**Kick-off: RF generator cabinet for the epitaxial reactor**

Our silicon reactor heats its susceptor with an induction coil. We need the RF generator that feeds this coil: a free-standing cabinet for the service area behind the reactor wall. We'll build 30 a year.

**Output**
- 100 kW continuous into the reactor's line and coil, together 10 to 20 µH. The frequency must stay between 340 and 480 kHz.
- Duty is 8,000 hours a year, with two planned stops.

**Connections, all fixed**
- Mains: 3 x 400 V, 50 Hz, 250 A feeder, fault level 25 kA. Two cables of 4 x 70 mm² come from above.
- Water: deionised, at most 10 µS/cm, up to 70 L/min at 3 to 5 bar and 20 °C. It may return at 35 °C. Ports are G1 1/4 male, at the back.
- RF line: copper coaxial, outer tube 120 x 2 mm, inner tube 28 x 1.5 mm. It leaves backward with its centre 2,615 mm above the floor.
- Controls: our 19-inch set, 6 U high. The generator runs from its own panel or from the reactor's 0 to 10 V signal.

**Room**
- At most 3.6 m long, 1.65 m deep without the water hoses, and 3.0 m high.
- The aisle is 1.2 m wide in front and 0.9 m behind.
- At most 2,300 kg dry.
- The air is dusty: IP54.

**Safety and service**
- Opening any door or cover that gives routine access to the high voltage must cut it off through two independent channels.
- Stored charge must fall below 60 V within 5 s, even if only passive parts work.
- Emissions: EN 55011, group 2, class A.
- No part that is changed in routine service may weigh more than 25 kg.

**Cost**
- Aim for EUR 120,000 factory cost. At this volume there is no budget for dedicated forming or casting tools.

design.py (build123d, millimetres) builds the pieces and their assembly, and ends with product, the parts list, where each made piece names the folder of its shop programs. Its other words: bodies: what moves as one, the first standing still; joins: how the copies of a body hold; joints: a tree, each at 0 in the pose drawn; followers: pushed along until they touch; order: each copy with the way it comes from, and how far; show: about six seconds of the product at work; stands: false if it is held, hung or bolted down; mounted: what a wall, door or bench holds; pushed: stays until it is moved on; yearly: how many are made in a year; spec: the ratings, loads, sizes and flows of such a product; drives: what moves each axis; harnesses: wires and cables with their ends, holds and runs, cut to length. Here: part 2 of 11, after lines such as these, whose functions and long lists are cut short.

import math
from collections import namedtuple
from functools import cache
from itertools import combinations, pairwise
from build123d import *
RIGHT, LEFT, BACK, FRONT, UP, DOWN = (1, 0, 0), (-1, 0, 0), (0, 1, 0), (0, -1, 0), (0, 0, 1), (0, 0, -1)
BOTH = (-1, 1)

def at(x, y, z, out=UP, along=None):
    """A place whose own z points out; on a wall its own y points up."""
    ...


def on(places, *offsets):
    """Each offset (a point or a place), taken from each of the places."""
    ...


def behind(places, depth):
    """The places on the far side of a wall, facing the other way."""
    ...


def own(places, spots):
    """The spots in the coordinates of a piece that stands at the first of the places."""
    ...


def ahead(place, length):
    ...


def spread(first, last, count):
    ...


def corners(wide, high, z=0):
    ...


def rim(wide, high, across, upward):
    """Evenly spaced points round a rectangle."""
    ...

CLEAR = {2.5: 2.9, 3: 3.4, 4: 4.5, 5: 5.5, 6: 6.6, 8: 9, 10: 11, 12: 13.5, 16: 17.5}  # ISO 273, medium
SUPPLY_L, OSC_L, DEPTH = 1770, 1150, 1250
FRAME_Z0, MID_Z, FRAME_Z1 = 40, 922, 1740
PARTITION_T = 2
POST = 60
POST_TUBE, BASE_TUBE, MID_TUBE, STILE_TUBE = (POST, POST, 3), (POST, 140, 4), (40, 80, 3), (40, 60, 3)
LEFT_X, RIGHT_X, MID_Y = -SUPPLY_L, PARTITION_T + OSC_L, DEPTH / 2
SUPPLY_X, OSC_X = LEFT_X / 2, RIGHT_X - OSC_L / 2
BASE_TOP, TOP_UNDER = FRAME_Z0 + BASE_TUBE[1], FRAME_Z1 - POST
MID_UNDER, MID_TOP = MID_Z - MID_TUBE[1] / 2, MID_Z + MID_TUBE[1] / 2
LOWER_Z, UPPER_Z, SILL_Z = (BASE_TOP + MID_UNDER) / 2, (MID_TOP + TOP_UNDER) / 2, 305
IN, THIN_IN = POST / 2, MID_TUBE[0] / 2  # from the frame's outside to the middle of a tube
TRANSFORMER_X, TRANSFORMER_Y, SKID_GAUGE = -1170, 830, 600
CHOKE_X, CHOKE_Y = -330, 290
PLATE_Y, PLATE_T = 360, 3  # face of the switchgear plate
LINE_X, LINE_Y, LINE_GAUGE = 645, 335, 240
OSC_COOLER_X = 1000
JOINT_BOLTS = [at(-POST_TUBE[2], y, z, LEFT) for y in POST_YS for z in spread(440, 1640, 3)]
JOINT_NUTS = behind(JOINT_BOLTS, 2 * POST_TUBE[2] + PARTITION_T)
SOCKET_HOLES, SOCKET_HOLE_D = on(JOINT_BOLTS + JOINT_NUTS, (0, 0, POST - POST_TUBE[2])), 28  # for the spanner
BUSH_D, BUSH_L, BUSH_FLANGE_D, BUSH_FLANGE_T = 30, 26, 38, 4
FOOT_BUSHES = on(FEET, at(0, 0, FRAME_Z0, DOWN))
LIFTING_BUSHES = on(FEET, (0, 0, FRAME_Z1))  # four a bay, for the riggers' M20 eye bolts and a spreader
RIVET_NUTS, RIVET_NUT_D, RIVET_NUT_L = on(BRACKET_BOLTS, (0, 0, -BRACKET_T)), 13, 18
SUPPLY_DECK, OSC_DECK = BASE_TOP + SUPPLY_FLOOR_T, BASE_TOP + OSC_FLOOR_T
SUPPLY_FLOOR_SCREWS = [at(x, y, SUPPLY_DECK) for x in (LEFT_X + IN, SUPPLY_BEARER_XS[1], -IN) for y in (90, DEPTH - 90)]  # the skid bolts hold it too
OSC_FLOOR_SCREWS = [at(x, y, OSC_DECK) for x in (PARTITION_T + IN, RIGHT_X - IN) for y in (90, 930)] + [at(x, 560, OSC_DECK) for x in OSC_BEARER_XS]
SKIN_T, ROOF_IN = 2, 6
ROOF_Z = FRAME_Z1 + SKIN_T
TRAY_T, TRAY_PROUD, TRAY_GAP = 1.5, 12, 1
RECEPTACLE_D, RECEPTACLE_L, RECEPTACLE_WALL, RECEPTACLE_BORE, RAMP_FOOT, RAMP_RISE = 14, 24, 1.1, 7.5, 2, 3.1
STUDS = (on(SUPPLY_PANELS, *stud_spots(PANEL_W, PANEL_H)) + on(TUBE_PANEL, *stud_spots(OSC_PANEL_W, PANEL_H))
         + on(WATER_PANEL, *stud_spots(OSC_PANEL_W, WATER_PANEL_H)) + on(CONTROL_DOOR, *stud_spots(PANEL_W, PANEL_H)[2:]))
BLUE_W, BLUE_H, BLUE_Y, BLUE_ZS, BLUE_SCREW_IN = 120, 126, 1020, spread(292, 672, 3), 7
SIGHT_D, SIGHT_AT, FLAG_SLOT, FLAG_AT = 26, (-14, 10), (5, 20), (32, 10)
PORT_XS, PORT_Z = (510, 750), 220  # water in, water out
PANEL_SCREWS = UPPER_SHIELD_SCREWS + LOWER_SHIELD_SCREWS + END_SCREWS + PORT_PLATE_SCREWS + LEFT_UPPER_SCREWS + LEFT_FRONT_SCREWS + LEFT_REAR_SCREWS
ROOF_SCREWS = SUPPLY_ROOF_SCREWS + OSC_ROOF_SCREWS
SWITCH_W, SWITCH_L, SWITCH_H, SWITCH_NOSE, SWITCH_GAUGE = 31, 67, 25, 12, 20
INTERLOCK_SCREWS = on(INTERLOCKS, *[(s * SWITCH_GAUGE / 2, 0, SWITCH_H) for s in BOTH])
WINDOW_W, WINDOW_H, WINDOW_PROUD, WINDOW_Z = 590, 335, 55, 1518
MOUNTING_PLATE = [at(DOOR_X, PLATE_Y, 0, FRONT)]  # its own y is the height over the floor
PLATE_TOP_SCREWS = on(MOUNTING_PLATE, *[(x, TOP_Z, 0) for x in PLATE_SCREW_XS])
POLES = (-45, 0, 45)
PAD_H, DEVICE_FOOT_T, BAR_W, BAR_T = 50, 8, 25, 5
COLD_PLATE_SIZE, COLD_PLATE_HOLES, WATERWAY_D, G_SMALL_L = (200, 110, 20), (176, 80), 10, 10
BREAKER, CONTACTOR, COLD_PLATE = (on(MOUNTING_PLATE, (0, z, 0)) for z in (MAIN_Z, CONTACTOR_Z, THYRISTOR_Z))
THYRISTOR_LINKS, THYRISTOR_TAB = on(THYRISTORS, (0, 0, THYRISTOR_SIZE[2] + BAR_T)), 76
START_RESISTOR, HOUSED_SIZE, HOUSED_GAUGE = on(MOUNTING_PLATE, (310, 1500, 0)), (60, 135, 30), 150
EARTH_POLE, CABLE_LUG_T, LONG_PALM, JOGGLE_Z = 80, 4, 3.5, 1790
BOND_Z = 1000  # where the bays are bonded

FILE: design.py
CORE_STEPS, LIMB_PITCH, LIMB_H, YOKE_H = ((144, 68), (112, 112), (68, 144)), 340, 620, 120
CORE_T, YOKE_L = CORE_STEPS[-1][1], 2 * LIMB_PITCH + CORE_STEPS[0][0]
SKID_SIZE, SKID_HOLE_GAUGE = (80, 500, 20), 440
CLAMP_L, CLAMP_W, CLAMP_WALL, CLAMP_HOLE_Y, YOKE_BOLT_X, EYE_X = 880, 55, 7, 32, 255, 380
BLOCK_W, BLOCK_RADII, BLOCK_HEIGHTS = 30, (82, 116, 150), (40, 80)
PRIMARY_DS, BARRIER_DS, SECONDARY_DS = (166, 196), (214, 220), (244, 286)
WINDOW_Z0 = SKID_SIZE[2] + YOKE_H
WINDOW_Z1 = WINDOW_Z0 + LIMB_H
CLAMP_GAUGE = CORE_T + 2 * CLAMP_HOLE_Y
TRANSFORMER = [at(TRANSFORMER_X, TRANSFORMER_Y, SUPPLY_DECK)]
SKIDS = on(TRANSFORMER, *[(s * SKID_GAUGE / 2, 0, SKID_SIZE[2]) for s in BOTH])
SKID_BOLTS = on(SKIDS, *[(0, s * SKID_HOLE_GAUGE / 2, 0) for s in BOTH])
LOW_YOKE, TOP_YOKE = on(TRANSFORMER, (0, 0, SKID_SIZE[2])), on(TRANSFORMER, (0, 0, WINDOW_Z1))
LOWER_CLAMPS, UPPER_CLAMPS = (on(yoke, at(0, -CORE_T / 2, 0, UP, LEFT), at(0, CORE_T / 2, 0)) for yoke in (LOW_YOKE, TOP_YOKE))
CLAMP_BOLTS = on(LOW_YOKE, *corners(SKID_GAUGE, CLAMP_GAUGE, CLAMP_WALL))
YOKE_BOLT_L, YOKE_HOLE, TIE_ROD_L = 180, 21, 670
# each bolt through a core lies in a flanged insulating sleeve and is earthed by its nut alone, so that bolts and clamps close no turn
YOKE_SLEEVE = (16.4, 20, CORE_T + CLAMP_WALL - 1, 36, 4)  # bore, outside, length, and the flange's diameter and thickness
YOKE_SLEEVES = on(LOWER_CLAMPS + UPPER_CLAMPS, at(YOKE_BOLT_X, CLAMP_WALL, YOKE_H / 2, BACK))
YOKE_BOLTS = on(YOKE_SLEEVES, (0, 0, YOKE_SLEEVE[4]))
YOKE_NUTS = behind(YOKE_SLEEVES, CORE_T + 2 * CLAMP_WALL)
TIE_RODS = on(TRANSFORMER, *corners(LIMB_PITCH, CLAMP_GAUGE, WINDOW_Z0 + (LIMB_H + TIE_ROD_L) / 2))
TIE_NUTS = on(TOP_YOKE, *corners(LIMB_PITCH, CLAMP_GAUGE, CLAMP_WALL))
TIE_NUTS += behind(TIE_NUTS, LIMB_H + 2 * CLAMP_WALL)
LIMBS = on(TRANSFORMER, *[(k * LIMB_PITCH, 0, WINDOW_Z0) for k in (-1, 0, 1)])
COIL_BLOCKS = on(LIMBS + on(LIMBS, at(0, 0, LIMB_H, DOWN)), *[Rot(0, 0, a) for a in (45, 135, 225, 315)])
EYE_BOLTS = on(UPPER_CLAMPS, (EYE_X, CLAMP_HOLE_Y, YOKE_H))
EYE_NUTS = behind(EYE_BOLTS, CLAMP_WALL)
TERMINAL_POST_XS, BUSBAR_POST_H = spread(-230, 230, 3), 50
PRIMARY_POSTS, SECONDARY_POSTS = (on([clamp], *[(x, CLAMP_HOLE_Y, YOKE_H) for x in TERMINAL_POST_XS]) for clamp in UPPER_CLAMPS)
LEAD_RAIL_XS, LEAD_RAIL_SIZE, LEAD_RAIL_Y = [x - 75 for x in TERMINAL_POST_XS] + [427], (20, 340, 40), 52  # the secondary's leads are threaded through these
LEAD_D, LEAD_PITCH = 5.5, 40
LEAD_EYES = [Pos(0, LEAD_RAIL_SIZE[1] / 2 - 15)] + [at(LEAD_RAIL_SIZE[0] / 2, k * LEAD_PITCH - LEAD_RAIL_Y, -10, RIGHT) for k in (-1, 0, 1)]
LEAD_RAILS = on(TOP_YOKE, *[(x, LEAD_RAIL_Y, YOKE_H + LEAD_RAIL_SIZE[2]) for x in LEAD_RAIL_XS])
LEAD_RAIL_SCREWS = on(LEAD_RAILS, *[(0, s * CLAMP_GAUGE / 2 - LEAD_RAIL_Y, 0) for s in BOTH])
WINDING_SWITCH, WINDING_SWITCH_SIZE = on(LIMBS[:1], (-sum(PRIMARY_DS) / 4, 0, LIMB_H - BLOCK_HEIGHTS[0])), (11, 7)

# Rectifier and filter, 12 kV 11 A, on porcelain posts
INSULATOR_H, INSULATOR_D, STUD_L = 130, 70, 14  # every post, stack and resistor has an M10 stud below and an M10 insert above
STACK_H, STACK_D, STACK_PITCH, PHASE_LUG_T = 280, 80, 180, 3  # the stacks are round, and clamp lugs and bars at whatever angle they draw tight
PHASE_EYE, BAR_EYE, TAG_Z, TAG_L = 64, STACK_PITCH + 60, 11, 22  # resistors and the grid capacitor have a screw tag at the foot
STACK_POSTS = [at(-480, TRANSFORMER_Y + k * STACK_PITCH, SUPPLY_DECK) for k in (-1, 0, 1)]
STACKS = on(STACK_POSTS, (0, 0, INSULATOR_H + BAR_T)) + on(STACK_POSTS, (0, 0, INSULATOR_H + BAR_T + STACK_H + PHASE_LUG_T))
PHASE_LUGS = STACKS[3:]
RECTIFIER_BARS = [STACKS[1], STACKS[4] * Pos(0, 0, STACK_H + BAR_T)]
STACK_BOLTS = on(STACKS[3:], (0, 0, STACK_H + BAR_T))
CAN_SIZE, CAN_GAUGE, CAN_FOOT_T, CAN_POLE = (130, 340, 330), 380, 4, 90
FILTER_CAPACITOR = [at(-230, 800, SUPPLY_DECK)]
CAN_BOLTS = on(FILTER_CAPACITOR, *[(0, s * CAN_GAUGE / 2, CAN_FOOT_T) for s in BOTH])
RESISTOR_D, RESISTOR_H, DIVIDER_D = 50, 330, 30  # 300 W
BIG_RESISTOR_D, BIG_RESISTOR_H = 64, 508  # 1000 W
# The surge resistor lies in the capacitor's branch alone and carries only the ripple, 170 W at most. It takes the capacitor's 144 J
# when the triode flashes over (340 A at the peak, 20 A2s) or the earthing switch closes
SURGE_POST = [at(-180, 510, SUPPLY_DECK)]
SURGE_RESISTOR = on(SURGE_POST, at(0, 0, INSULATOR_H, UP, (-1, 1, 0)))
# A spring closes the earthing switch across that branch whenever the safety relay is off; its coil holds it open
EARTHING_SWITCH, EARTHING_BASE, EARTHING_GAUGE, EARTHING_COIL_H, EARTHING_D, EARTHING_H = [at(0, 680, 1080, LEFT)], (70, 124, 10), 100, 70, 36, 200
EARTHING_BOLTS = behind(on(EARTHING_SWITCH, *[(0, s * EARTHING_GAUGE / 2) for s in BOTH]), PARTITION_T)
EARTHING_POLES = [at(-EARTHING_BASE[0] / 2, y, 30, LEFT) for y in spread(-8, 8, 3)]
BLEEDER_POST = [at(-325, 520, SUPPLY_DECK)]
BLEEDERS = on(BLEEDER_POST, *[at(0, 0, INSULATOR_H + k * RESISTOR_H, UP, LEFT) for k in (0, 1)])
DIVIDER, DIVIDER_POLES = [at(-230, 1070, SUPPLY_DECK, UP, BACK)], [(INSULATOR_D / 2 + 12, s * 5, 115) for s in BOTH]  # its foot is earthed; signal and earth
SHUNT = [at(-470, 1140, SUPPLY_DECK, UP, BACK)]
SHUNT_SCREWS = on(SHUNT, *[(0, s * HOUSED_GAUGE / 2, TRAY_T) for s in BOTH])
SUPPRESSOR, SUPPRESSOR_H = [at(-380, 1070, SUPPLY_DECK)], 40  # holds the minus rail near earth in a surge, or if the shunt opens
LEAD_POSTS, LEAD_POST_D, LEAD_POST_L = [at(-640, TRANSFORMER_Y, SUPPLY_DECK), at(-430, 450, SUPPLY_DECK)], 30, 680  # for the leads of the bridge and of the choke
TALL_POSTS, TALL_POST_L = [at(-375, 650, SUPPLY_DECK), at(-150, 1030, SUPPLY_DECK)], 1000  # for those of bleeder and divider
STICK_D, STICK_L, CLIP_OFF, CLIP_HOLE = 20, 520, 22, 6.5
STICK_SEATS = ((SUPPLY_X, STILE_TUBE[0], BACK), (PARTITION_T + POST, DEPTH - IN, RIGHT))  # an earthing stick in each bay
STICK_CLIPS = [at(x, y, z, out) for x, y, out in STICK_SEATS for z in (1120, 1480)]
EARTHING_STICKS = [at(x, y, 1030, UP, out) * Pos(CLIP_OFF, 0) for x, y, out in STICK_SEATS]

# The filter choke and the filament transformer share one EI 300 core
EI_LEG, EI_STACK, EI_WINDOW_H, EI_FORMER = 50, 100, 150, (102, 108)
EI_ANGLE, EI_ANGLE_T, EI_ANGLE_L, EI_FEET = 40, 4, 360, (320, 150)
EI_COIL_H, EI_COIL_W, FILAMENT_SPLIT = 140, 190, 150
SHELF_T, SHELF_X0, SHELF_Y0 = 6, 745, 970
CHOKE = [at(CHOKE_X, CHOKE_Y, SUPPLY_DECK + INSULATOR_H)]
FILAMENT = [at(935, 1090, MID_TOP + SHELF_T)]
EI_CORES = CHOKE + FILAMENT
AIR_GAP, GAP_STRAP_SIZE = 1.5, (70, 60, 2)  # the choke's; the straps are not magnetic
GAP_SHIM = on(CHOKE, (0, 0, EI_LEG + EI_WINDOW_H + AIR_GAP))
GAP_STRAPS = on(GAP_SHIM, *[at(s * (3 * EI_LEG + GAP_STRAP_SIZE[2]), 0, 0, (s, 0, 0)) for s in BOTH])
EI_YOKES = GAP_SHIM + on(FILAMENT, (0, 0, EI_LEG + EI_WINDOW_H))
EI_COIL_TOP, FILAMENT_TAG_SIZE, FILAMENT_TAG_EYE = EI_LEG + (EI_WINDOW_H + EI_COIL_H) / 2, (40, 64, BAR_T), 12
FILAMENT_TAG_X = 28
FILAMENT_TAGS = on(FILAMENT, *[at(s * FILAMENT_TAG_X, -(FILAMENT_SPLIT + EI_COIL_W) / 4 - BAR_T, EI_COIL_TOP + FILAMENT_TAG_SIZE[1] / 2, FRONT) for s in BOTH])
EI_ANGLES = on(EI_CORES, at(0, -EI_STACK / 2, 0, UP, LEFT), at(0, EI_STACK / 2, 0))
EI_HOLE, EI_SLEEVE = 14, (10.4, 13, EI_STACK + EI_ANGLE_T - 1, 22, 2)
EI_SLEEVES = on(EI_ANGLES, at(2.5 * EI_LEG, EI_ANGLE_T, EI_LEG / 2, BACK))
EI_BOLTS = on(EI_SLEEVES, (0, 0, EI_SLEEVE[4]))
EI_NUTS = behind(EI_SLEEVES, EI_STACK + 2 * EI_ANGLE_T)
EI_FOOT_BOLTS = on(EI_CORES, *corners(*EI_FEET, EI_ANGLE_T))
CHOKE_POSTS = on(CHOKE, *corners(*EI_FEET, -INSULATOR_H))
SHELF = [at(SHELF_X0, SHELF_Y0, MID_TOP + SHELF_T)]
SHELF_SCREWS = [at(x, DEPTH - THIN_IN, MID_TOP + SHELF_T) for x in (770, 1060)] + [at(RIGHT_X - THIN_IN, y, MID_TOP + SHELF_T) for y in (990, 1160)]

# Triode on its stand, with anode choke, coupling capacitor and grid parts
TRIODE_X, TRIODE_Y = 430, 880
TRIODE_FLANGE_D, TRIODE_FLANGE_T, TRIODE_CIRCLE, JACKET_D, JACKET_L, JACKET_TAILS = 241, 12, 216, 160, 250, 90
LEG_D, LEG_L, LEG_GAUGE = 40, 600, (300, 340)
DECK_SIZE, ANODE_PLATE_SIZE, ANODE_SIDE = (640, 400, 20), (620, 270, 2), 240
ANODE_FORMER_D, ANODE_FORMER_H, ANODE_BUILD, POT_D, POT_H = 80, 400, 8, 110, 200
STRAP_W, STRAP_T = 40, 2
STAND_LEGS = on([at(TRIODE_X, TRIODE_Y, OSC_DECK)], *corners(*LEG_GAUGE))
LEG_STUDS = on(STAND_LEGS + LEAD_POSTS + TALL_POSTS, (0, 0, 20))
TUBE_DECK = [at(TRIODE_X, TRIODE_Y, OSC_DECK + LEG_L + DECK_SIZE[2])]
TRIODE = on(TUBE_DECK, (0, 0, ANODE_PLATE_SIZE[2]))
TRIODE_BOLTS = on(TRIODE, *[Rot(0, 0, 30 + 120 * k) * Pos(TRIODE_CIRCLE / 2, 0, TRIODE_FLANGE_T) for k in range(3)])
ANODE_CHOKE, COUPLING_CAPACITOR = (on(TRIODE, (s * ANODE_SIDE, 0, 0)) for s in BOTH)
DECK_BOLTS = on(TUBE_DECK, *corners(*LEG_GAUGE)) + behind(ANODE_CHOKE + COUPLING_CAPACITOR, DECK_SIZE[2] + ANODE_PLATE_SIZE[2])
BUSHING_Z, BUSHING_REACH, BUSHING_HOLE, BUSHING_FLANGE, BUSHING_FLANGE_T = 1300, 140, 76, 120, 6
BUSHING = [at(PARTITION_T, TRIODE_Y, BUSHING_Z, RIGHT)]
BUSHING_BOLTS = on(BUSHING, *corners(BUSHING_FLANGE - 26, BUSHING_FLANGE - 26, BUSHING_FLANGE_T))
BUSHING_NUTS = behind(BUSHING_BOLTS, BUSHING_FLANGE_T + PARTITION_T)
FEED_STRAP = on(ANODE_CHOKE, (0, 0, ANODE_FORMER_H))
GRID_POSTS = [at(x, 600, OSC_DECK) for x in (130, 250, 520)]
GRID_RESISTORS, GRID_CAPACITOR = (on(posts, at(0, 0, INSULATOR_H, UP, FRONT)) for posts in (GRID_POSTS[:2], GRID_POSTS[2:]))
GRID_STOPPER = on(GRID_POSTS[2:], at(0, 0, INSULATOR_H + POT_H, UP, LEFT))  # damps the grid circuit's own resonance near 3 MHz
# the grid's current returns to the floor through a shunt, and the fault card shows and trips on it
GRID_SHUNT, GRID_SHUNT_D, GRID_SHUNT_H = [at(380, 480, OSC_DECK, UP, LEFT)], 30, 60
GRID_SHUNT_POLES = [(GRID_SHUNT_D / 2 + 10, s * 3, 22) for s in BOTH]
GRID_RING_ZS, GRID_CIRCLE, CATHODE_BOSS, CATHODE_BOSS_W = (122, 132), 184, 62, 40  # lug and strap each lie on a flat boss of the filament head
FILAMENT_POLES = (at(CATHODE_BOSS, 0, 187, RIGHT), at(0, 0, 232))
GRID_SCREW = on(TRIODE, (0, -GRID_CIRCLE / 2, GRID_RING_ZS[1] + CABLE_LUG_T))
# a wide strap takes the cathode's RF current to the aluminium floor, on which the tank stands; the anode supply returns to its foot
CATHODE_STRAP_W, CATHODE_STRAP_T, CATHODE_STRAP_Z, CATHODE_DROP, CATHODE_FOOT = 80, 1.5, 170, (-170, 268), 38
CATHODE_POLE = at(0, CATHODE_BOSS, FILAMENT_POLES[0].position.Z, BACK)
CATHODE_SEATS = on(on(TRIODE, CATHODE_POLE) + [at(TRIODE_X + CATHODE_DROP[0] + s * 22, TRIODE_Y + CATHODE_DROP[1] + 22, OSC_DECK) for s in BOTH], (0, 0, CATHODE_STRAP_T))
BYPASS_TAB_T = 1
BYPASS_CAPACITOR = on(FILAMENT_TAGS[:1], (FILAMENT_TAG_X, -16, 0))  # across the filament, so that no RF enters its transformer
BYPASS_SCREWS = on(BYPASS_CAPACITOR, *[(s * FILAMENT_TAG_X, 0, BYPASS_TAB_T) for s in BOTH])
SUPPLY_POSTS = STACK_POSTS + CHOKE_POSTS + BLEEDER_POST + SURGE_POST
INSULATORS = SECONDARY_POSTS + SUPPLY_POSTS + GRID_POSTS

# Tank: 6.5 turns of 300 mm (7.5 uH) on four 7.6 nF pots and 1 nF of strays. Line and reactor's coil lie across it:
# with their 15 uH it runs at 400 kHz (434 with 10 uH, 385 with 20, 328 with none)
COIL_X, COIL_R, COIL_TURNS, COIL_TUBE, COIL_WALL, LEAD_L, COIL_TAIL = 320, 150, 6.5, 22, 1.5, 368, 50
BANK_X, BANK_PITCH, TANK_POT_D, TANK_POT_H, POT_CASE_D, POT_CASE_H, POT_TAIL_ZS = 830, 140, 120, 360, 110, 240, (110, 210)
PEDESTAL_L, PEDESTAL_W, PEDESTAL_H, PEDESTAL_FOOT, PEDESTAL_T = 380, 380, 200, 32, 3
HOT_PLATE_SIZE, HOT_PLATE_X = (400, 390, 4), 790
LUG_W, LUG_T, LUG_EYE, LUG_FOOT = 70, 4, 30, 40
COIL_PITCH = (TANK_POT_H + HOT_PLATE_SIZE[2]) / COIL_TURNS
COIL_SLOPE = math.atan(COIL_PITCH / (2 * math.pi * COIL_R))
PEDESTAL_Z = OSC_DECK + PEDESTAL_H
HOT_Z, COIL_Z = PEDESTAL_Z + TANK_POT_H + HOT_PLATE_SIZE[2], PEDESTAL_Z + LUG_EYE
PEDESTAL, HOT_PLATE, TANK_COIL = [at(BANK_X, LINE_Y, PEDESTAL_Z)], [at(HOT_PLATE_X, LINE_Y, HOT_Z)], [at(COIL_X, LINE_Y, COIL_Z, UP, BACK)]
COIL_HALVES = on(TANK_COIL, (0, 0, 0), at(0, 0, COIL_TURNS * COIL_PITCH, DOWN, LEFT))  # one length of tube is too short for the whole
PEDESTAL_SCREWS = on(PEDESTAL, *corners(PEDESTAL_L + 38, PEDESTAL_W - 60, PEDESTAL_T - PEDESTAL_H))
TANK_POTS = on(PEDESTAL, *[at(x, y, 0, UP, (0, y, 0)) for x, y, _ in corners(BANK_PITCH, BANK_PITCH)])
POT_NUTS, POT_BOLTS = behind(TANK_POTS, PEDESTAL_T), on(TANK_POTS, (0, 0, HOT_Z - PEDESTAL_Z))
COIL_LUGS = [at(COIL_X + LEAD_L, LINE_Y + COIL_R, PEDESTAL_Z), at(COIL_X + LEAD_L, LINE_Y - COIL_R, HOT_Z)]
LUG_BOLTS = on(COIL_LUGS, *[(14 - LUG_FOOT, s * 23, LUG_T) for s in BOTH])
LUG_NUTS = behind(LUG_BOLTS[:2], LUG_T + PEDESTAL_T) + behind(LUG_BOLTS[2:], LUG_T + HOT_PLATE_SIZE[2])
COIL_STUD_D, COIL_STUD_TOE, COIL_STUD_L, COIL_BAR_SIZE = 14, 9, 32, (20, 50, 600)  # the stud's ends are from the tube's middle
BAR_FOOT, BAR_FOOT_T = 50, 5
COIL_STUDS = on(TANK_COIL, *[Rot(0, 0, 360 * turn) * at(COIL_R, 0, turn * COIL_PITCH, RIGHT) * Rot(0, 0, math.degrees(COIL_SLOPE)) for turn in spread(0.25, COIL_TURNS - 0.25, 5)])
COIL_SCREWS = on(COIL_STUDS, (0, 0, COIL_STUD_L + COIL_BAR_SIZE[0]))
COIL_BARS = [at(COIL_X + s * (COIL_R + COIL_STUD_L + COIL_BAR_SIZE[0]), LINE_Y, OSC_DECK, UP, (s, 0, 0)) for s in BOTH]  # placed by the outer face
BAR_SCREWS = on(COIL_BARS, *[at(BAR_FOOT_T, s * 13, 34, RIGHT) for s in BOTH])
BAR_FOOT_SCREWS = on(COIL_BARS, *[(34, s * 13, BAR_FOOT_T) for s in BOTH])
FORMER_D, FORMER_WALL, FORMER_L, FORMER_DISC_T, FORMER_FOOT_D, INNER_COIL_D = 150, 4, 798, 12, 220, 168
FORMER_SPIGOT_D, FORMER_SPIGOT_L = FORMER_D - 2 * FORMER_WALL - 0.2, 8
FORMER_FOOT = [at(COIL_X, LINE_Y, OSC_DECK + FORMER_DISC_T)]
FORMER_SCREWS = on(FORMER_FOOT, *corners(144, 144))
FORMER_CAP = on(FORMER_FOOT, (0, 0, FORMER_L + FORMER_DISC_T))
# No solid metal lies in the tank coil's field, and the screws beside it are brass. The inner coils are litz wire of 0.04 strands, which take 30 W at most from that field.
# Each rides on a carrier, whose nylon screw enters one of a row of holes in the former: the lower sets the grid drive, the upper the anode's step-up
# (1.15 to 1.5, so the load over 1 to 1.7)
CARRIER_D, CARRIER_WALL, CARRIER_L, CARRIER_RIM = 160, 4.5, 140, 5
CARRIERS = on(FORMER_FOOT, (0, 0, 245), (0, 0, 470))
CARRIER_SCREWS = on(CARRIERS, at(0, -CARRIER_D / 2, CARRIER_L - 12, FRONT))
INDEX_PITCH = 15
INDEX_HOLES = on(CARRIER_SCREWS[:1], *[(0, k * INDEX_PITCH, (FORMER_D - CARRIER_D) / 2) for k in range(-9, 28)])
FEEDBACK_COIL, STEP_UP_COIL = (on([carrier], (0, 0, CARRIER_RIM)) for carrier in CARRIERS)
FEEDBACK_H, STEP_UP_H = 75, 110
COUPLING_RUN = FORMER_CAP[0].position - COUPLING_CAPACITOR[0].position - Vector(0, 0, POT_H)
COUPLING_STRAP = on(COUPLING_CAPACITOR, at(0, 0, POT_H + STRAP_T, UP, COUPLING_RUN))
STRAP_BOLTS = on(FEED_STRAP, (0, 0, STRAP_T + CABLE_LUG_T)) + on(BUSHING, (0, 0, BUSHING_REACH + STRAP_T)) + on(COUPLING_STRAP, (0, 0, 0), (COUPLING_RUN.length, 0, CABLE_LUG_T))
RETURN_X, RETURN_W, RETURN_T, RETURN_FOOT = 1085, 150, 1.5, 30
RETURN_STRAP = [at(RETURN_X, LINE_Y, OSC_DECK)]
RETURN_SCREWS = ([at(RETURN_X - 18, LINE_Y + s * 45, OSC_DECK + RETURN_T) for s in BOTH]
                 + [at(x, LINE_Y + s * 45, TOP_UNDER - n * RETURN_T, DOWN) for x, n in ((LINE_X + LINE_GAUGE / 2, 2), (OSC_COOLER_X, 1)) for s in BOTH])
RETURN_LINK, RETURN_LINK_X, RETURN_LAP = [at(LINE_X, LINE_Y, ROOF_Z)], 86, 20  # brazed under the line's flange and lapped on the strap: the return is copper to copper

# Screws M10 of the power wiring, by what they serve: their seats, the lugs on each, and the thickness of what is bolted through
TERMINALS = {"thyristor": (on(THYRISTOR_LINKS, (0, -THYRISTOR_TAB, 0)), 1, BAR_T), "phase": (on(PHASE_LUGS, at(-PHASE_EYE, 0, -PHASE_LUG_T, DOWN)), 1, PHASE_LUG_T),
             "plus": (on(RECTIFIER_BARS[1:], at(0, -BAR_EYE, -BAR_T, DOWN)), 1, BAR_T), "filament": (on(FILAMENT_TAGS, (0, FILAMENT_TAG_EYE, 0)), 1, BAR_T),
             "tank": (on(HOT_PLATE, at(-170, 105, -HOT_PLATE_SIZE[2], DOWN)), 1, HOT_PLATE_SIZE[2]), "secondary": (on(SECONDARY_POSTS, (0, 0, INSULATOR_H)), 2, 0),
             "charge": (on(FILTER_CAPACITOR, (0, -CAN_POLE, CAN_SIZE[2] + INSULATOR_H)), 2, 0), "surge": (on(SURGE_RESISTOR, (0, 0, BIG_RESISTOR_H)), 2, 0),
             "strap": (CATHODE_SEATS[::2], 0, 0), "return": (CATHODE_SEATS[1:2], 2, 0),
             "bleeder": (on(BLEEDERS[1:], (0, 0, RESISTOR_H)), 1, 0), "divider": (on(DIVIDER, (0, 0, INSULATOR_H + RESISTOR_H)), 1, 0), "bushing": (behind(BUSHING, BUSHING_REACH), 2, 0),
             "head": (on(TRIODE, FILAMENT_POLES[1]), 1, 0), "cathode": (on(TRIODE, FILAMENT_POLES[0]), 1, 0),
             "leak": (on(GRID_RESISTORS[:1], (0, 0, BIG_RESISTOR_H)), 1, 0), "bias": (on(GRID_RESISTORS[1:], (0, 0, BIG_RESISTOR_H)), 2, 0), "grid": (on(GRID_STOPPER, (0, 0, RESISTOR_H)), 1, 0),
             "minus": (on(RECTIFIER_BARS[:1], *[at(0, s * BAR_EYE, -BAR_T, DOWN) for s in BOTH]), 1, BAR_T),
             "capacitor": (on(FILTER_CAPACITOR, (0, CAN_POLE, CAN_SIZE[2] + INSULATOR_H)), 3, 0), "primary": (on(PRIMARY_POSTS[::-1], (0, 0, BUSBAR_POST_H)), 3, 0)}


def screw_and_nut(seat, lugs, t):
    """Where the lugs hang under a bar, the nut is on their side."""
    pair = on([seat], (0, 0, lugs * CABLE_LUG_T)) + behind([seat] * bool(t), t)
    return sorted(pair, key=lambda place: -round(place.position.Z))


TERMINAL_PAIRS = [screw_and_nut(seat, lugs, t) for seats, lugs, t in TERMINALS.values() for seat in seats]
TERMINAL_SCREWS, TERMINAL_NUTS = [pair[0] for pair in TERMINAL_PAIRS], [nut for pair in TERMINAL_PAIRS for nut in pair[1:]]

# Coaxial line with its water return
LINE_D, LINE_WALL, SPIGOT_L, LINE_TUBE_L, ELBOW_R, ELBOW_END = 120, 2, 149, 545, 125, 50
LINE_FLANGE_SIZE = (280, 270, 4)
SLEEVE_L, SLEEVE_T, SLEEVE_GAP, BAND_W, BAND_T, BAND_PITCH = 96, 0.8, 3, 12, 0.8, 38
SLEEVE_BORE = LINE_D - 0.3  # rolled closer than the tubes, so that it springs on
CONDUCTOR_D, CONDUCTOR_WALL, CONDUCTOR_END, SPACER_T = 28, 1.5, 70, 10
CONDUCTOR_FOOT_D, CONDUCTOR_FOOT_T, CONDUCTOR_FOOT_H, CONDUCTOR_BOSS_D, CONDUCTOR_SEAT = 84, 6, 70, 40, 50
PIPE_D, PIPE_WALL, PIPE_OFF, PIPE_R, PIPE_DROP = 22, 1.5, 100, 44, 110
LINE_FLANGE = [at(LINE_X, LINE_Y, ROOF_Z + LINE_FLANGE_SIZE[2])]
FLANGE_SCREWS = on(LINE_FLANGE, *rim(LINE_GAUGE, 220, 2, 3))
RISER_TOP = ROOF_Z + LINE_FLANGE_SIZE[2] + SPIGOT_L + LINE_TUBE_L
LINE_Z, RUN_Y = RISER_TOP + ELBOW_END + ELBOW_R, LINE_Y + ELBOW_R + ELBOW_END
ELBOW, RUN = [at(LINE_X, LINE_Y, RISER_TOP)], [at(LINE_X, RUN_Y, LINE_Z, BACK, RIGHT)]
LINE_TUBES = on(LINE_FLANGE, (0, 0, SPIGOT_L)) + RUN
SLEEVES = LINE_TUBES[:1] + ELBOW + RUN
BANDS = on(SLEEVES, *[Pos(0, 0, k * BAND_PITCH) * Rot(0, 0, a) for k, a in ((-1, 10), (0, 215), (1, 10))])
CONDUCTOR_FOOT = [at(LINE_X, LINE_Y, HOT_Z)]
CONDUCTOR = on(CONDUCTOR_FOOT, (0, 0, CONDUCTOR_SEAT))
CONDUCTOR_BOLTS = on(CONDUCTOR_FOOT, *corners(46, 46, CONDUCTOR_FOOT_T))
CONDUCTOR_NUTS = behind(CONDUCTOR_BOLTS, CONDUCTOR_FOOT_T + HOT_PLATE_SIZE[2])
RUN_CONDUCTOR = on(RUN, (0, 0, CONDUCTOR_END - ELBOW_END))
SPACERS = on(LINE_TUBES, (0, 0, 250), (0, 0, LINE_TUBE_L - 40))
RETURN_PIPE = on(LINE_FLANGE, (0, PIPE_OFF, -PIPE_DROP))
PIPE_CLIPS = on(LINE_TUBES, (0, 0, 170), (0, 0, LINE_TUBE_L - 100))
CONDUCTOR_RISE, PIPE_RISE, SPACER_D, SPACER_BORE = LINE_Z - HOT_Z - CONDUCTOR_SEAT, LINE_Z - PIPE_OFF - RETURN_PIPE[0].position.Z, LINE_D - 2 * LINE_WALL - 0.6, CONDUCTOR_D - 0.15
CONDUCTOR_WAY = ((0, 0, 0), (0, 0, CONDUCTOR_RISE), (0, ELBOW_R + CONDUCTOR_END, CONDUCTOR_RISE))
PIPE_WAY = ((0, 0, 0), (0, 0, PIPE_RISE), (0, RUN_Y + LINE_TUBE_L - LINE_Y - PIPE_OFF, PIPE_RISE))
SOCKET_BORE, FOOT_BORE_Z, SPACER_HOLE = CONDUCTOR_D + 0.1, LUG_EYE - 12, 24

# Conduit for the reactor's control cable, clamped on the roof
CONDUIT_D, CONDUIT_WALL, CONDUIT_R, CONDUIT_OFF, CONDUIT_RISE, COUPLER_L = 63, 1.5, 160, 53, 505, 150
CONDUIT_X, CONDUIT_RUN = 130, 630
CONDUIT_WAY = ((0, -CONDUIT_RUN, 0), (0, 0, 0), (0, 0, CONDUIT_RISE))
CONDUIT = [at(CONDUIT_X, DEPTH, ROOF_Z + CONDUIT_OFF)]
CONDUIT_COUPLER = on(CONDUIT, (0, 0, CONDUIT_RISE))
CONDUIT_BUSH = on(CONDUIT, at(0, -CONDUIT_RUN, 0, FRONT))
CONDUIT_CLAMPS = [at(CONDUIT_X, y, ROOF_Z) for y in (720, 1075)]
CONDUIT_NUTS = behind(CONDUIT_CLAMPS, SKIN_T)

# That cable plugs into the supply bay's roof with an angled hood of size 3A, level with the conduit
HOUSING_FLANGE, HOUSING_GAUGE, HOUSING_H, INSERT_W = (40, 28, 3), 30, 25, 21
HOOD_W, HOOD_TOP, HOOD_REACH, HOOD_PIN_D, HOOD_PIN_Z, LEVER_T = 27, 75, 38, 5, 34, 1.5
ROOF_SOCKET = [at(-130, 520, ROOF_Z)]

ROOF_SOCKET_SCREWS = on(ROOF_SOCKET, *[(s * HOUSING_GAUGE / 2, 0, HOUSING_FLANGE[2]) for s in BOTH])

# Water, deionised to 10 uS/cm or less (under 1 mA through each anode hose): two manifolds with three branches; inside the skin
WATER_BAR = 5
MANIFOLD_TUBE, MANIFOLD_PLATE_T, MANIFOLD_CAP_T, MANIFOLD_FOOT = (60, 60, 3), 3, 8, (70, 130)
PORT_D, PORT_WALL, PORT_BEND_R, PORT_END_Y, PORT_THREAD_L = 42.4, 3.2, 85, DEPTH + 70, 22
NIPPLE_L, NIPPLE_THREAD_L, BRANCH_THREAD_L, BRANCH_BORE = 36, 18, 14, 20
SUPPLY_MANIFOLD_L, RETURN_MANIFOLD_L, MANIFOLD_Y, RETURN_MANIFOLD_X = 420, 540, 1122, 1090
MANIFOLD_Z = OSC_DECK + MANIFOLD_PLATE_T
SUPPLY_MANIFOLD, RETURN_MANIFOLD = [at(PORT_XS[0], MANIFOLD_Y, MANIFOLD_Z)], [at(RETURN_MANIFOLD_X, MANIFOLD_Y, MANIFOLD_Z)]
MANIFOLD_FEET = SUPPLY_MANIFOLD + RETURN_MANIFOLD
MANIFOLD_CAPS = on(SUPPLY_MANIFOLD, (0, 0, SUPPLY_MANIFOLD_L + MANIFOLD_CAP_T)) + on(RETURN_MANIFOLD, (0, 0, RETURN_MANIFOLD_L + MANIFOLD_CAP_T))
PRESSURE_GAUGE = MANIFOLD_CAPS[:1]
MANIFOLD_SCREWS = on(MANIFOLD_FEET, (-22, -50, 0), (22, -50, 0), (-27, 52, 0))
MANIFOLD_HALF = MANIFOLD_TUBE[0] / 2
INLET_PIPE = [at(PORT_XS[0], MANIFOLD_Y + MANIFOLD_HALF, PORT_Z, BACK)]
OUTLET_PIPE = [at(RETURN_MANIFOLD_X - MANIFOLD_HALF, MANIFOLD_Y, PORT_Z)]
PORTS = [at(x, PORT_END_Y, PORT_Z, BACK) for x in PORT_XS]
PORT_L = 2 * PORT_THREAD_L
INLET_L, OUTLET_RUN = PORT_END_Y - PORT_L - MANIFOLD_Y - MANIFOLD_HALF, RETURN_MANIFOLD_X - MANIFOLD_HALF - PORT_XS[1]
OUTLET_PIPE_WAY = ((0, 0, 0), (-OUTLET_RUN, 0, 0), (-OUTLET_RUN, INLET_L + MANIFOLD_HALF, 0))
SUPPLY_NIPPLES = [at(PORT_XS[0] + s * MANIFOLD_HALF, MANIFOLD_Y, z, (s, 0, 0), BACK) for s, z in zip((-1, 1, 1), spread(350, 570, 3))]  # coolers, anode, tank
RETURN_NIPPLES = [at(RETURN_MANIFOLD_X, MANIFOLD_Y - MANIFOLD_HALF, z + SIGHT_AT[1], FRONT) for z in BLUE_ZS]
NIPPLES = SUPPLY_NIPPLES + RETURN_NIPPLES
SWITCH_SOCKET_D, SWITCH_SOCKET_L, STEM_SWITCH_H, STEM_L = 22, 12, 30, 45  # the water switch's bulb stands in the jet of the anode's branch, and it draws out sideways
WATER_SWITCH = [at(RETURN_MANIFOLD_X - MANIFOLD_HALF - SWITCH_SOCKET_L, MANIFOLD_Y, RETURN_NIPPLES[1].position.Z, LEFT)]
STEM_HOLE = 12
VALVE_L, VALVE_AF, VALVE_BALL, VALVE_STEM, VALVE_H, VALVE_REACH = 62, 32, 28, 8, 48, 92
VALVES = on(SUPPLY_NIPPLES, at(0, 0, NIPPLE_L - BRANCH_THREAD_L + VALVE_L / 2, RIGHT, UP))
MONITOR_L, MONITOR_W = 110, 56
MONITORS = on(RETURN_NIPPLES, (0, 0, NIPPLE_L - BRANCH_THREAD_L))
BRANCH_BARBS = on(VALVES, at(VALVE_L / 2, 0, 0, RIGHT)) + on(MONITORS, (0, 0, MONITOR_L))
# the site's hoses have a rigid elbow at each end, and lie in wide curves between them
UNION_AF, UNION_L, BRAID_D, BRAID_BORE, BRAID_R, FERRULE_L = 55, 40, 44, 32, 400, 20
HOSE_ELBOW_D, HOSE_ELBOW_R, HOSE_ELBOW_REACH, HOSE_END_L, OUTLET_DIP, OUTLET_DIP_L = 48, 50, 90, 200, 18, 285
UNIONS = PORTS[:1] + on(PORTS[1:], Rot(0, 0, -OUTLET_DIP))
BRAIDED_HOSES = on(UNIONS, (0, 0, UNION_L + HOSE_ELBOW_R))
HOSE_ENDS = [at(10, DEPTH + 200, PORT_Z, FRONT), at(-280, DEPTH + 255, PORT_Z, FRONT) * Rot(0, 0, -OUTLET_DIP)]
INLET_WAY, OUTLET_WAY = ([p.position for p in own([start], on([start], (HOSE_ELBOW_REACH - FERRULE_L, 0), (straight, 0)) + on([end], (straight, 0), (HOSE_ELBOW_REACH - FERRULE_L, 0)))]
                         for start, end, straight in zip(BRAIDED_HOSES, HOSE_ENDS, (170, OUTLET_DIP_L)))

# Air: blower with its duct to the triode's head, and a cooler in each bay
BLOWER_WHEEL, BLOWER_AXIS, BLOWER_R, BLOWER_B, BLOWER_INLET, BLOWER_MOTOR_D, BLOWER_MOTOR_L = 160, 160, 128, 90, 125, 138, 215
BLOWER_OUTLET, BLOWER_FLANGE, BLOWER_FLANGE_HOLES, BLOWER_FEET, BLOWER_FEET_Y = (81, 55, 296), (144, 140), (119, 115), (124, 118), 217
BLOWER = [at(880, 610, OSC_DECK)]
BLOWER_SHAFT = on(BLOWER, at(0, 0, BLOWER_AXIS, BACK))
BLOWER_BOLTS = on(on(BLOWER, (0, BLOWER_FEET_Y, 0)), *corners(*BLOWER_FEET, 6))
AIR_D, AIR_WALL, AIR_FLANGE_T, AIR_Z, NOZZLE_L = 90, 3, 10, 1270, 140
AIR_SOCKET_D, AIR_SOCKET_L = AIR_D + 0.2, 4  # locates the riser in its flange for welding
AIR_FLANGE = on(BLOWER, Pos(*BLOWER_OUTLET) * Pos(0, 0, AIR_FLANGE_T))
BACKING_T = 3  # spreads the screws' load over the plastic flange
BACKING_PLATE = on(AIR_FLANGE, (0, 0, BACKING_T))
AIR_SCREWS = on(BACKING_PLATE, *corners(*BLOWER_FLANGE_HOLES))
AIR_RUN = Vector(TRIODE_X - AIR_FLANGE[0].position.X, TRIODE_Y - AIR_FLANGE[0].position.Y)
AIR_RISER = on(AIR_FLANGE, at(0, 0, -AIR_SOCKET_L, UP, AIR_RUN))
AIR_RISE, AIR_JOINT_GAP, AIR_COUPLING_L = AIR_Z - AIR_RISER[0].position.Z, 4, 90
AIR_RISER_L = AIR_RISE - NOZZLE_L - AIR_JOINT_GAP
AIR_COUPLING = on(AIR_RISER, (0, 0, AIR_RISER_L + AIR_JOINT_GAP / 2))  # with its upper band slack the arm lifts off, and the triode's way out is free
AIR_ARM = on(AIR_RISER, at(0, 0, AIR_RISE, RIGHT, DOWN))
AIR_NOZZLES = on(AIR_RISER, at(AIR_RUN.length, 0, AIR_RISE - NOZZLE_L, UP, LEFT), (0, 0, AIR_RISE - NOZZLE_L))  # the second stands in the coupling
COOLER_SIZE, COOLER_GAUGE, COOLER_FOOT_T, FAN_D, FAN_RING_L, FAN_BOX_H = (280, 100, 400), 316, 3, 250, 80, 35
COOLERS = [at(-790, 260, SUPPLY_DECK), at(OSC_COOLER_X, 900, TOP_UNDER, DOWN, FRONT)]  # they blow along their own y
COOLER_BOLTS = on(COOLERS, *corners(COOLER_GAUGE, 32, COOLER_FOOT_T))
COOLER_PORTS = at(-COOLER_SIZE[0] / 2, 0, COOLER_SIZE[2] - 35, LEFT), at(COOLER_SIZE[0] / 2, 0, 35, RIGHT)  # in, out
FAN_HUB = at(0, COOLER_SIZE[1] / 2, COOLER_SIZE[2] / 2, BACK)
FANS = on(COOLERS, FAN_HUB)

# Hoses of non-conducting EPDM; a tail's place is where its hose ends
BIG_HOSE, SMALL_HOSE = (19, 27, 84), (13, 20, 60)  # bore, outside, radius of the bends
TAIL_L, TAIL_WALL, BARB_HEX_H, TAIL_COLLAR, TAIL_SPIGOT_L, TAIL_SPIGOT_D = 25, 1.5, 8, 4, 8, COIL_TUBE - 2 * COIL_WALL - 0.1
BARB_D, BARB_L = 14.4, 7  # the made tails' barb, behind which the clip sits
COIL_ENDS = on([at(COIL_X, LINE_Y - s * COIL_R, COIL_Z + (s > 0) * COIL_TURNS * COIL_PITCH, RIGHT) for s in BOTH], (0, 0, LEAD_L + COIL_TAIL))
TUBE_TAILS = COIL_ENDS + on(CONDUCTOR_FOOT, at(CONDUCTOR_BOSS_D / 2, 0, LUG_EYE, RIGHT)) + on(RETURN_PIPE, at(0, 0, 0, DOWN))
COLD_PLATE_BARBS = on(COLD_PLATE, *[(s * 80, 0, COLD_PLATE_SIZE[2]) for s in BOTH])
COLD_PLATE_PLUGS = on(COLD_PLATE, *[at(s * COLD_PLATE_SIZE[0] / 2, 0, COLD_PLATE_SIZE[2] / 2 - 1, (s, 0, 0)) for s in BOTH])
COOLER_FEED, ANODE_FEED, TANK_FEED, COOLER_DRAIN, ANODE_DRAIN, TANK_DRAIN, PLATE_IN, PLATE_OUT = on(BRANCH_BARBS + COLD_PLATE_BARBS, (0, 0, BARB_HEX_H))
COIL_IN, COIL_OUT, LINE_IN, LINE_OUT = on(TUBE_TAILS, (0, 0, TAIL_COLLAR))
# The current that leaks along an anode hose leaves from the nose of a screwed-in target, beyond the clip's seat: the nose's 31 g waste in four running years, and the triode stays whole
TARGET_AF, TARGET_THREAD_L, TARGET_NOSE_D, TARGET_NOSE_L, TARGET_BORE, TARGET_BARB_D, TARGET_RELIEF = 32, 14, 18, 45, 15, 20.4, (23.8, 3)
ANODE_TARGETS = on(TRIODE, *[at(s * JACKET_TAILS / 2, 0, -JACKET_L, DOWN) for s in BOTH])
ANODE_IN, ANODE_OUT = on(ANODE_TARGETS, (0, 0, BARB_HEX_H))
POTS_IN, POTS_OUT = (on(TANK_POTS, at(POT_CASE_D / 2, 0, z, RIGHT)) for z in POT_TAIL_ZS)
COOLERS_IN, COOLERS_OUT = (on(COOLERS, port) for port in COOLER_PORTS)
FLOOR_RUN, TOP_RUN, REAR_RUN, LEAD = SUPPLY_DECK + CLIP_OFF, TOP_UNDER - CLIP_OFF, 1165, 90
FEED_X, FEED_Y, BACK_X, BACK_Y = -70, 110, -100, 140  # the two runs on the supply bay's floor
DRAIN_YS = (600, 630)  # the two runs down the right end
TURN_Z, TURN_RISE = 105, 18  # an anode hose's height over the floor at its first leg, and its rise from leg to leg
COMB_SIZE, COMB_X, COMB_HOLE = (20, 50, 535), 52, 29.5  # two combs hang from the deck and carry every half turn
HOSE_COMBS = on(TUBE_DECK, *[at(s * COMB_X, s * LEG_GAUGE[1] / 2, -DECK_SIZE[2], UP, (s, 0, 0)) for s in BOTH])
COMB_HOLE_ZS = [TURN_Z + TURN_RISE * (k + 0.5 + COMB_X / LEG_GAUGE[0]) - LEG_L for k in range(-1, 14, 2)]
DECK_BOLTS += on(HOSE_COMBS, (0, 0, DECK_SIZE[2]))


def stand_turns(tail, first, count, leaves_y):
    """An anode hose drops from its tail, winds up inside the stand's legs and leaves on the right: its length takes the anode voltage."""
    legs = [STAND_LEGS[(3, 2, 0, 1)[(first + k) % 4]].position + (0, 0, TURN_Z + TURN_RISE * k) for k in range(count)]
    low = legs[0].Z - TURN_RISE * abs(legs[0].X - tail.position.X) / LEG_GAUGE[0]
    return [(tail.position.X, y, low) for y in (TRIODE_Y, legs[0].Y)] + legs + [(legs[-1].X, leaves_y, legs[-1].Z)]


# each hose: size, first tail, corners, last tail
HOSES = {
    "Anode feed hose": (BIG_HOSE, ANODE_IN, *stand_turns(ANODE_IN, 0, 13, MANIFOLD_Y - 247), ahead(ANODE_FEED, 115) - (0, 247, 0), ahead(ANODE_FEED, 115), ANODE_FEED),
    "Anode drain hose": (BIG_HOSE, ANODE_OUT, *stand_turns(ANODE_OUT, 2, 15, ahead(ANODE_DRAIN, 115).Y), ahead(ANODE_DRAIN, 115), ANODE_DRAIN),
    "Tank feed hose": (SMALL_HOSE, TANK_FEED, ahead(TANK_FEED, 130), ahead(TANK_FEED, 130) - (0, 542, 0), ahead(POTS_IN[3], 120), POTS_IN[3]),
    "Rear pot hose": (SMALL_HOSE, POTS_OUT[3], ahead(POTS_OUT[3], LEAD), ahead(POTS_IN[1], LEAD), POTS_IN[1]),
    "Cross pot hose": (SMALL_HOSE, POTS_OUT[1], ahead(POTS_OUT[1], LEAD), ahead(POTS_OUT[1], LEAD) - (130, 0, 0), ahead(POTS_IN[0], LEAD) - (130, 0, 0),
                       ahead(POTS_IN[0], LEAD), POTS_IN[0]),
    "Front pot hose": (SMALL_HOSE, POTS_OUT[0], ahead(POTS_OUT[0], LEAD), ahead(POTS_IN[2], LEAD), POTS_IN[2]),
    "Coil feed hose": (SMALL_HOSE, POTS_OUT[2], ahead(POTS_OUT[2], LEAD), ahead(POTS_OUT[2], LEAD) + (130, 0, 0), ahead(COIL_IN, 290), COIL_IN),
    "Line feed hose": (SMALL_HOSE, COIL_OUT, ahead(COIL_OUT, LEAD), ahead(LINE_IN, 160), LINE_IN),
    "Tank drain hose": (SMALL_HOSE, LINE_OUT, ahead(LINE_OUT, LEAD), (900, DRAIN_YS[1], 1450), *[(RETURN_MANIFOLD_X, DRAIN_YS[1], z) for z in (1400, TANK_DRAIN.position.Z)],
                        TANK_DRAIN),
    "Cold plate hose": (SMALL_HOSE, COOLER_FEED, (FEED_X, MANIFOLD_Y, COOLER_FEED.position.Z), (FEED_X, 900, FLOOR_RUN), (FEED_X, FEED_Y, FLOOR_RUN),
                        (PLATE_IN.position.X, FEED_Y, FLOOR_RUN), ahead(PLATE_IN, LEAD), PLATE_IN),
    "Supply cooler hose": (SMALL_HOSE, PLATE_OUT, ahead(PLATE_OUT, LEAD + 10), ahead(COOLERS_IN[0], 300), COOLERS_IN[0]),
    "Oscillator cooler hose": (SMALL_HOSE, COOLERS_OUT[0], ahead(COOLERS_OUT[0], LEAD), (-545, BACK_Y, FLOOR_RUN), (BACK_X, BACK_Y, FLOOR_RUN), (BACK_X, REAR_RUN, FLOOR_RUN),
                               (BACK_X, REAR_RUN, TOP_RUN), (OSC_COOLER_X, REAR_RUN, TOP_RUN), (OSC_COOLER_X, REAR_RUN, COOLERS_IN[1].position.Z), COOLERS_IN[1]),
    "Cooler drain hose": (SMALL_HOSE, COOLERS_OUT[1], ahead(COOLERS_OUT[1], 160), *[(RETURN_MANIFOLD_X, DRAIN_YS[0], z) for z in (1500, COOLER_DRAIN.position.Z)], COOLER_DRAIN),
}
BIG_CLIPS, SMALL_CLIPS = (on([tail for hose in HOSES.values() if hose[0] is size for tail in (hose[1], hose[-1])], Pos(0, 0, TAIL_L / 2 + 0.5) * Rot(0, 0, 90))
                          for size in (BIG_HOSE, SMALL_HOSE))
HOSE_HOLDERS = ([at(x, y, SUPPLY_DECK) for x in (FEED_X, BACK_X) for y in (300, 800)]
                + [at(x, y, SUPPLY_DECK, UP, BACK) for x, y in ((-420, BACK_Y), (-420, FEED_Y), (-1100, FEED_Y))])
FRAME_CLIPS = (STICK_CLIPS + [at(LINE_X + s * LINE_GAUGE / 2, REAR_RUN, TOP_UNDER, DOWN, BACK) for s in BOTH]
               + [at(RIGHT_X - MID_TUBE[0], y, MID_Z, LEFT) for y in DRAIN_YS])
GROMMET_HOLE = 26
GROMMETS = [at(PARTITION_T, MANIFOLD_Y, COOLER_FEED.position.Z, RIGHT), at(PARTITION_T, REAR_RUN, TOP_RUN, RIGHT)]

# Cables are tied to bars that are welded inside the frames, and pass the partition in grommets
LACING_D, LACING_OFF, LACING_R, TIE_PITCH = 8, 25, 12, 150
LACING_L, UPRIGHT_LACING_L, SHORT_LACING_L, LONG_LACING_L = 730, 600, 440, SUPPLY_L / 2 - IN
RAIL_IN, RAIL_BACK = MID_TUBE[0], DEPTH - MID_TUBE[0]
LACING_BARS = [at(x, y, MID_Z, out, RIGHT) for y, out in ((RAIL_IN, BACK), (RAIL_BACK, FRONT)) for x in (-1290, -540)] + [at(500, RAIL_BACK, MID_Z, FRONT, RIGHT)]
UPRIGHT_LACING_BARS = [at(970, RAIL_BACK, SILL_Z + UPRIGHT_LACING_L / 2 - 10, FRONT, UP), at(-POST, DEPTH - 11, 560, LEFT, UP)]
LONG_LACING_BARS = [at(LEFT_X + RAIL_IN, MID_Y, MID_Z, RIGHT, BACK), at(SUPPLY_X + LONG_LACING_L / 2, 435, TOP_UNDER, DOWN) * Rot(0, 0, -12)]
SHORT_LACING_BAR = [at(RIGHT_X - RAIL_IN, 900, MID_Z, LEFT, BACK)]
# on the switchgear plate a tie goes round the web between two slots; such a bridge's own x runs along its cable
BRIDGE_SLOT, BRIDGE_GAUGE = (10, 4), 12
SIGNAL_BRIDGES = on(MOUNTING_PLATE, *[(x, WINDOW_Z + 20, 0) for x in (0, -100)], *[at(x, z, 0, UP, FRONT) for x, z in ((-170, 1430), (-170, 1290), (-230, 1160))])
LOW_BOX_BRIDGES = on(MOUNTING_PLATE, *[at(-330, z, 0, UP, BACK) for z in spread(740, 510, 3)])
REACTOR_BRIDGES = on(MOUNTING_PLATE, *[(x, TOP_UNDER - 14, 0) for x in (270, 350)])
PRIMARY_BRIDGES = on(MOUNTING_PLATE, *[at(x, z, -PLATE_T, DOWN, BACK) for x in POLES for z in (800, 1070)])
CABLE_GROMMETS = [at(PARTITION_T, 1115, MID_Z + k * 34, RIGHT) for k in (1, 0, -1)]  # motors, guards, monitors
CABLE_GROMMETS += [at(PARTITION_T, 1115, BOND_Z, RIGHT), at(PARTITION_T, 1125, 255, RIGHT)]  # bond, anode return
AIR_SWITCH, AIR_SWITCH_L = [at(AIR_RISER[0].position.X, AIR_RISER[0].position.Y + AIR_D / 2, 880, BACK)], 45
AIR_THERMOSTAT = on(AIR_SWITCH, (0, 80, 0))  # in the bay's air on its way to the triode's seals
FILAMENT_TERMINALS, TERMINAL_STRIP_SIZE, TERMINAL_STRIP_GAUGE = [at(SHELF_X0 + 14, FILAMENT[0].position.Y, MID_TOP + SHELF_T, UP, BACK)], (88, 24, 22), 76
STRIP_POLES = spread(-24, 24, 5)  # the primary's taps for 380, 420 and 400 V, which set the filament's voltage; its start; earth
TERMINAL_STRIP_SCREWS = on(FILAMENT_TERMINALS, *[(s * TERMINAL_STRIP_GAUGE / 2, 0, 5) for s in BOTH])

# Holes that the frames and floors take from what is fixed to them: places, diameter, and for the frames the depth under the place.
# The frames are drilled and tapped after welding, through templates of their panels.
FRAME_HOLES = ((PANEL_SCREWS + ROOF_SCREWS, 5, 10), (FRAME_CLIPS, CLIP_HOLE, 6), (INTERLOCK_SCREWS, 4, SWITCH_H + 6),
               (SUPPLY_FLOOR_SCREWS + OSC_FLOOR_SCREWS + SHELF_SCREWS + FLANGE_SCREWS + PLATE_TOP_SCREWS + RETURN_SCREWS[2:] + COOLER_BOLTS[4:], 6, 18),
               (STUDS, RECEPTACLE_D, TRAY_PROUD + 8), (RIVET_NUTS, RIVET_NUT_D, 8), (SKID_BOLTS, 12, 34), (BLEEDER_POST, 14, STUD_L),
               (JOINT_BOLTS + JOINT_NUTS, CLEAR[10], POST_TUBE[2]), (SOCKET_HOLES, SOCKET_HOLE_D, POST_TUBE[2]), (FOOT_BUSHES + LIFTING_BUSHES, BUSH_D + 0.5, 8))
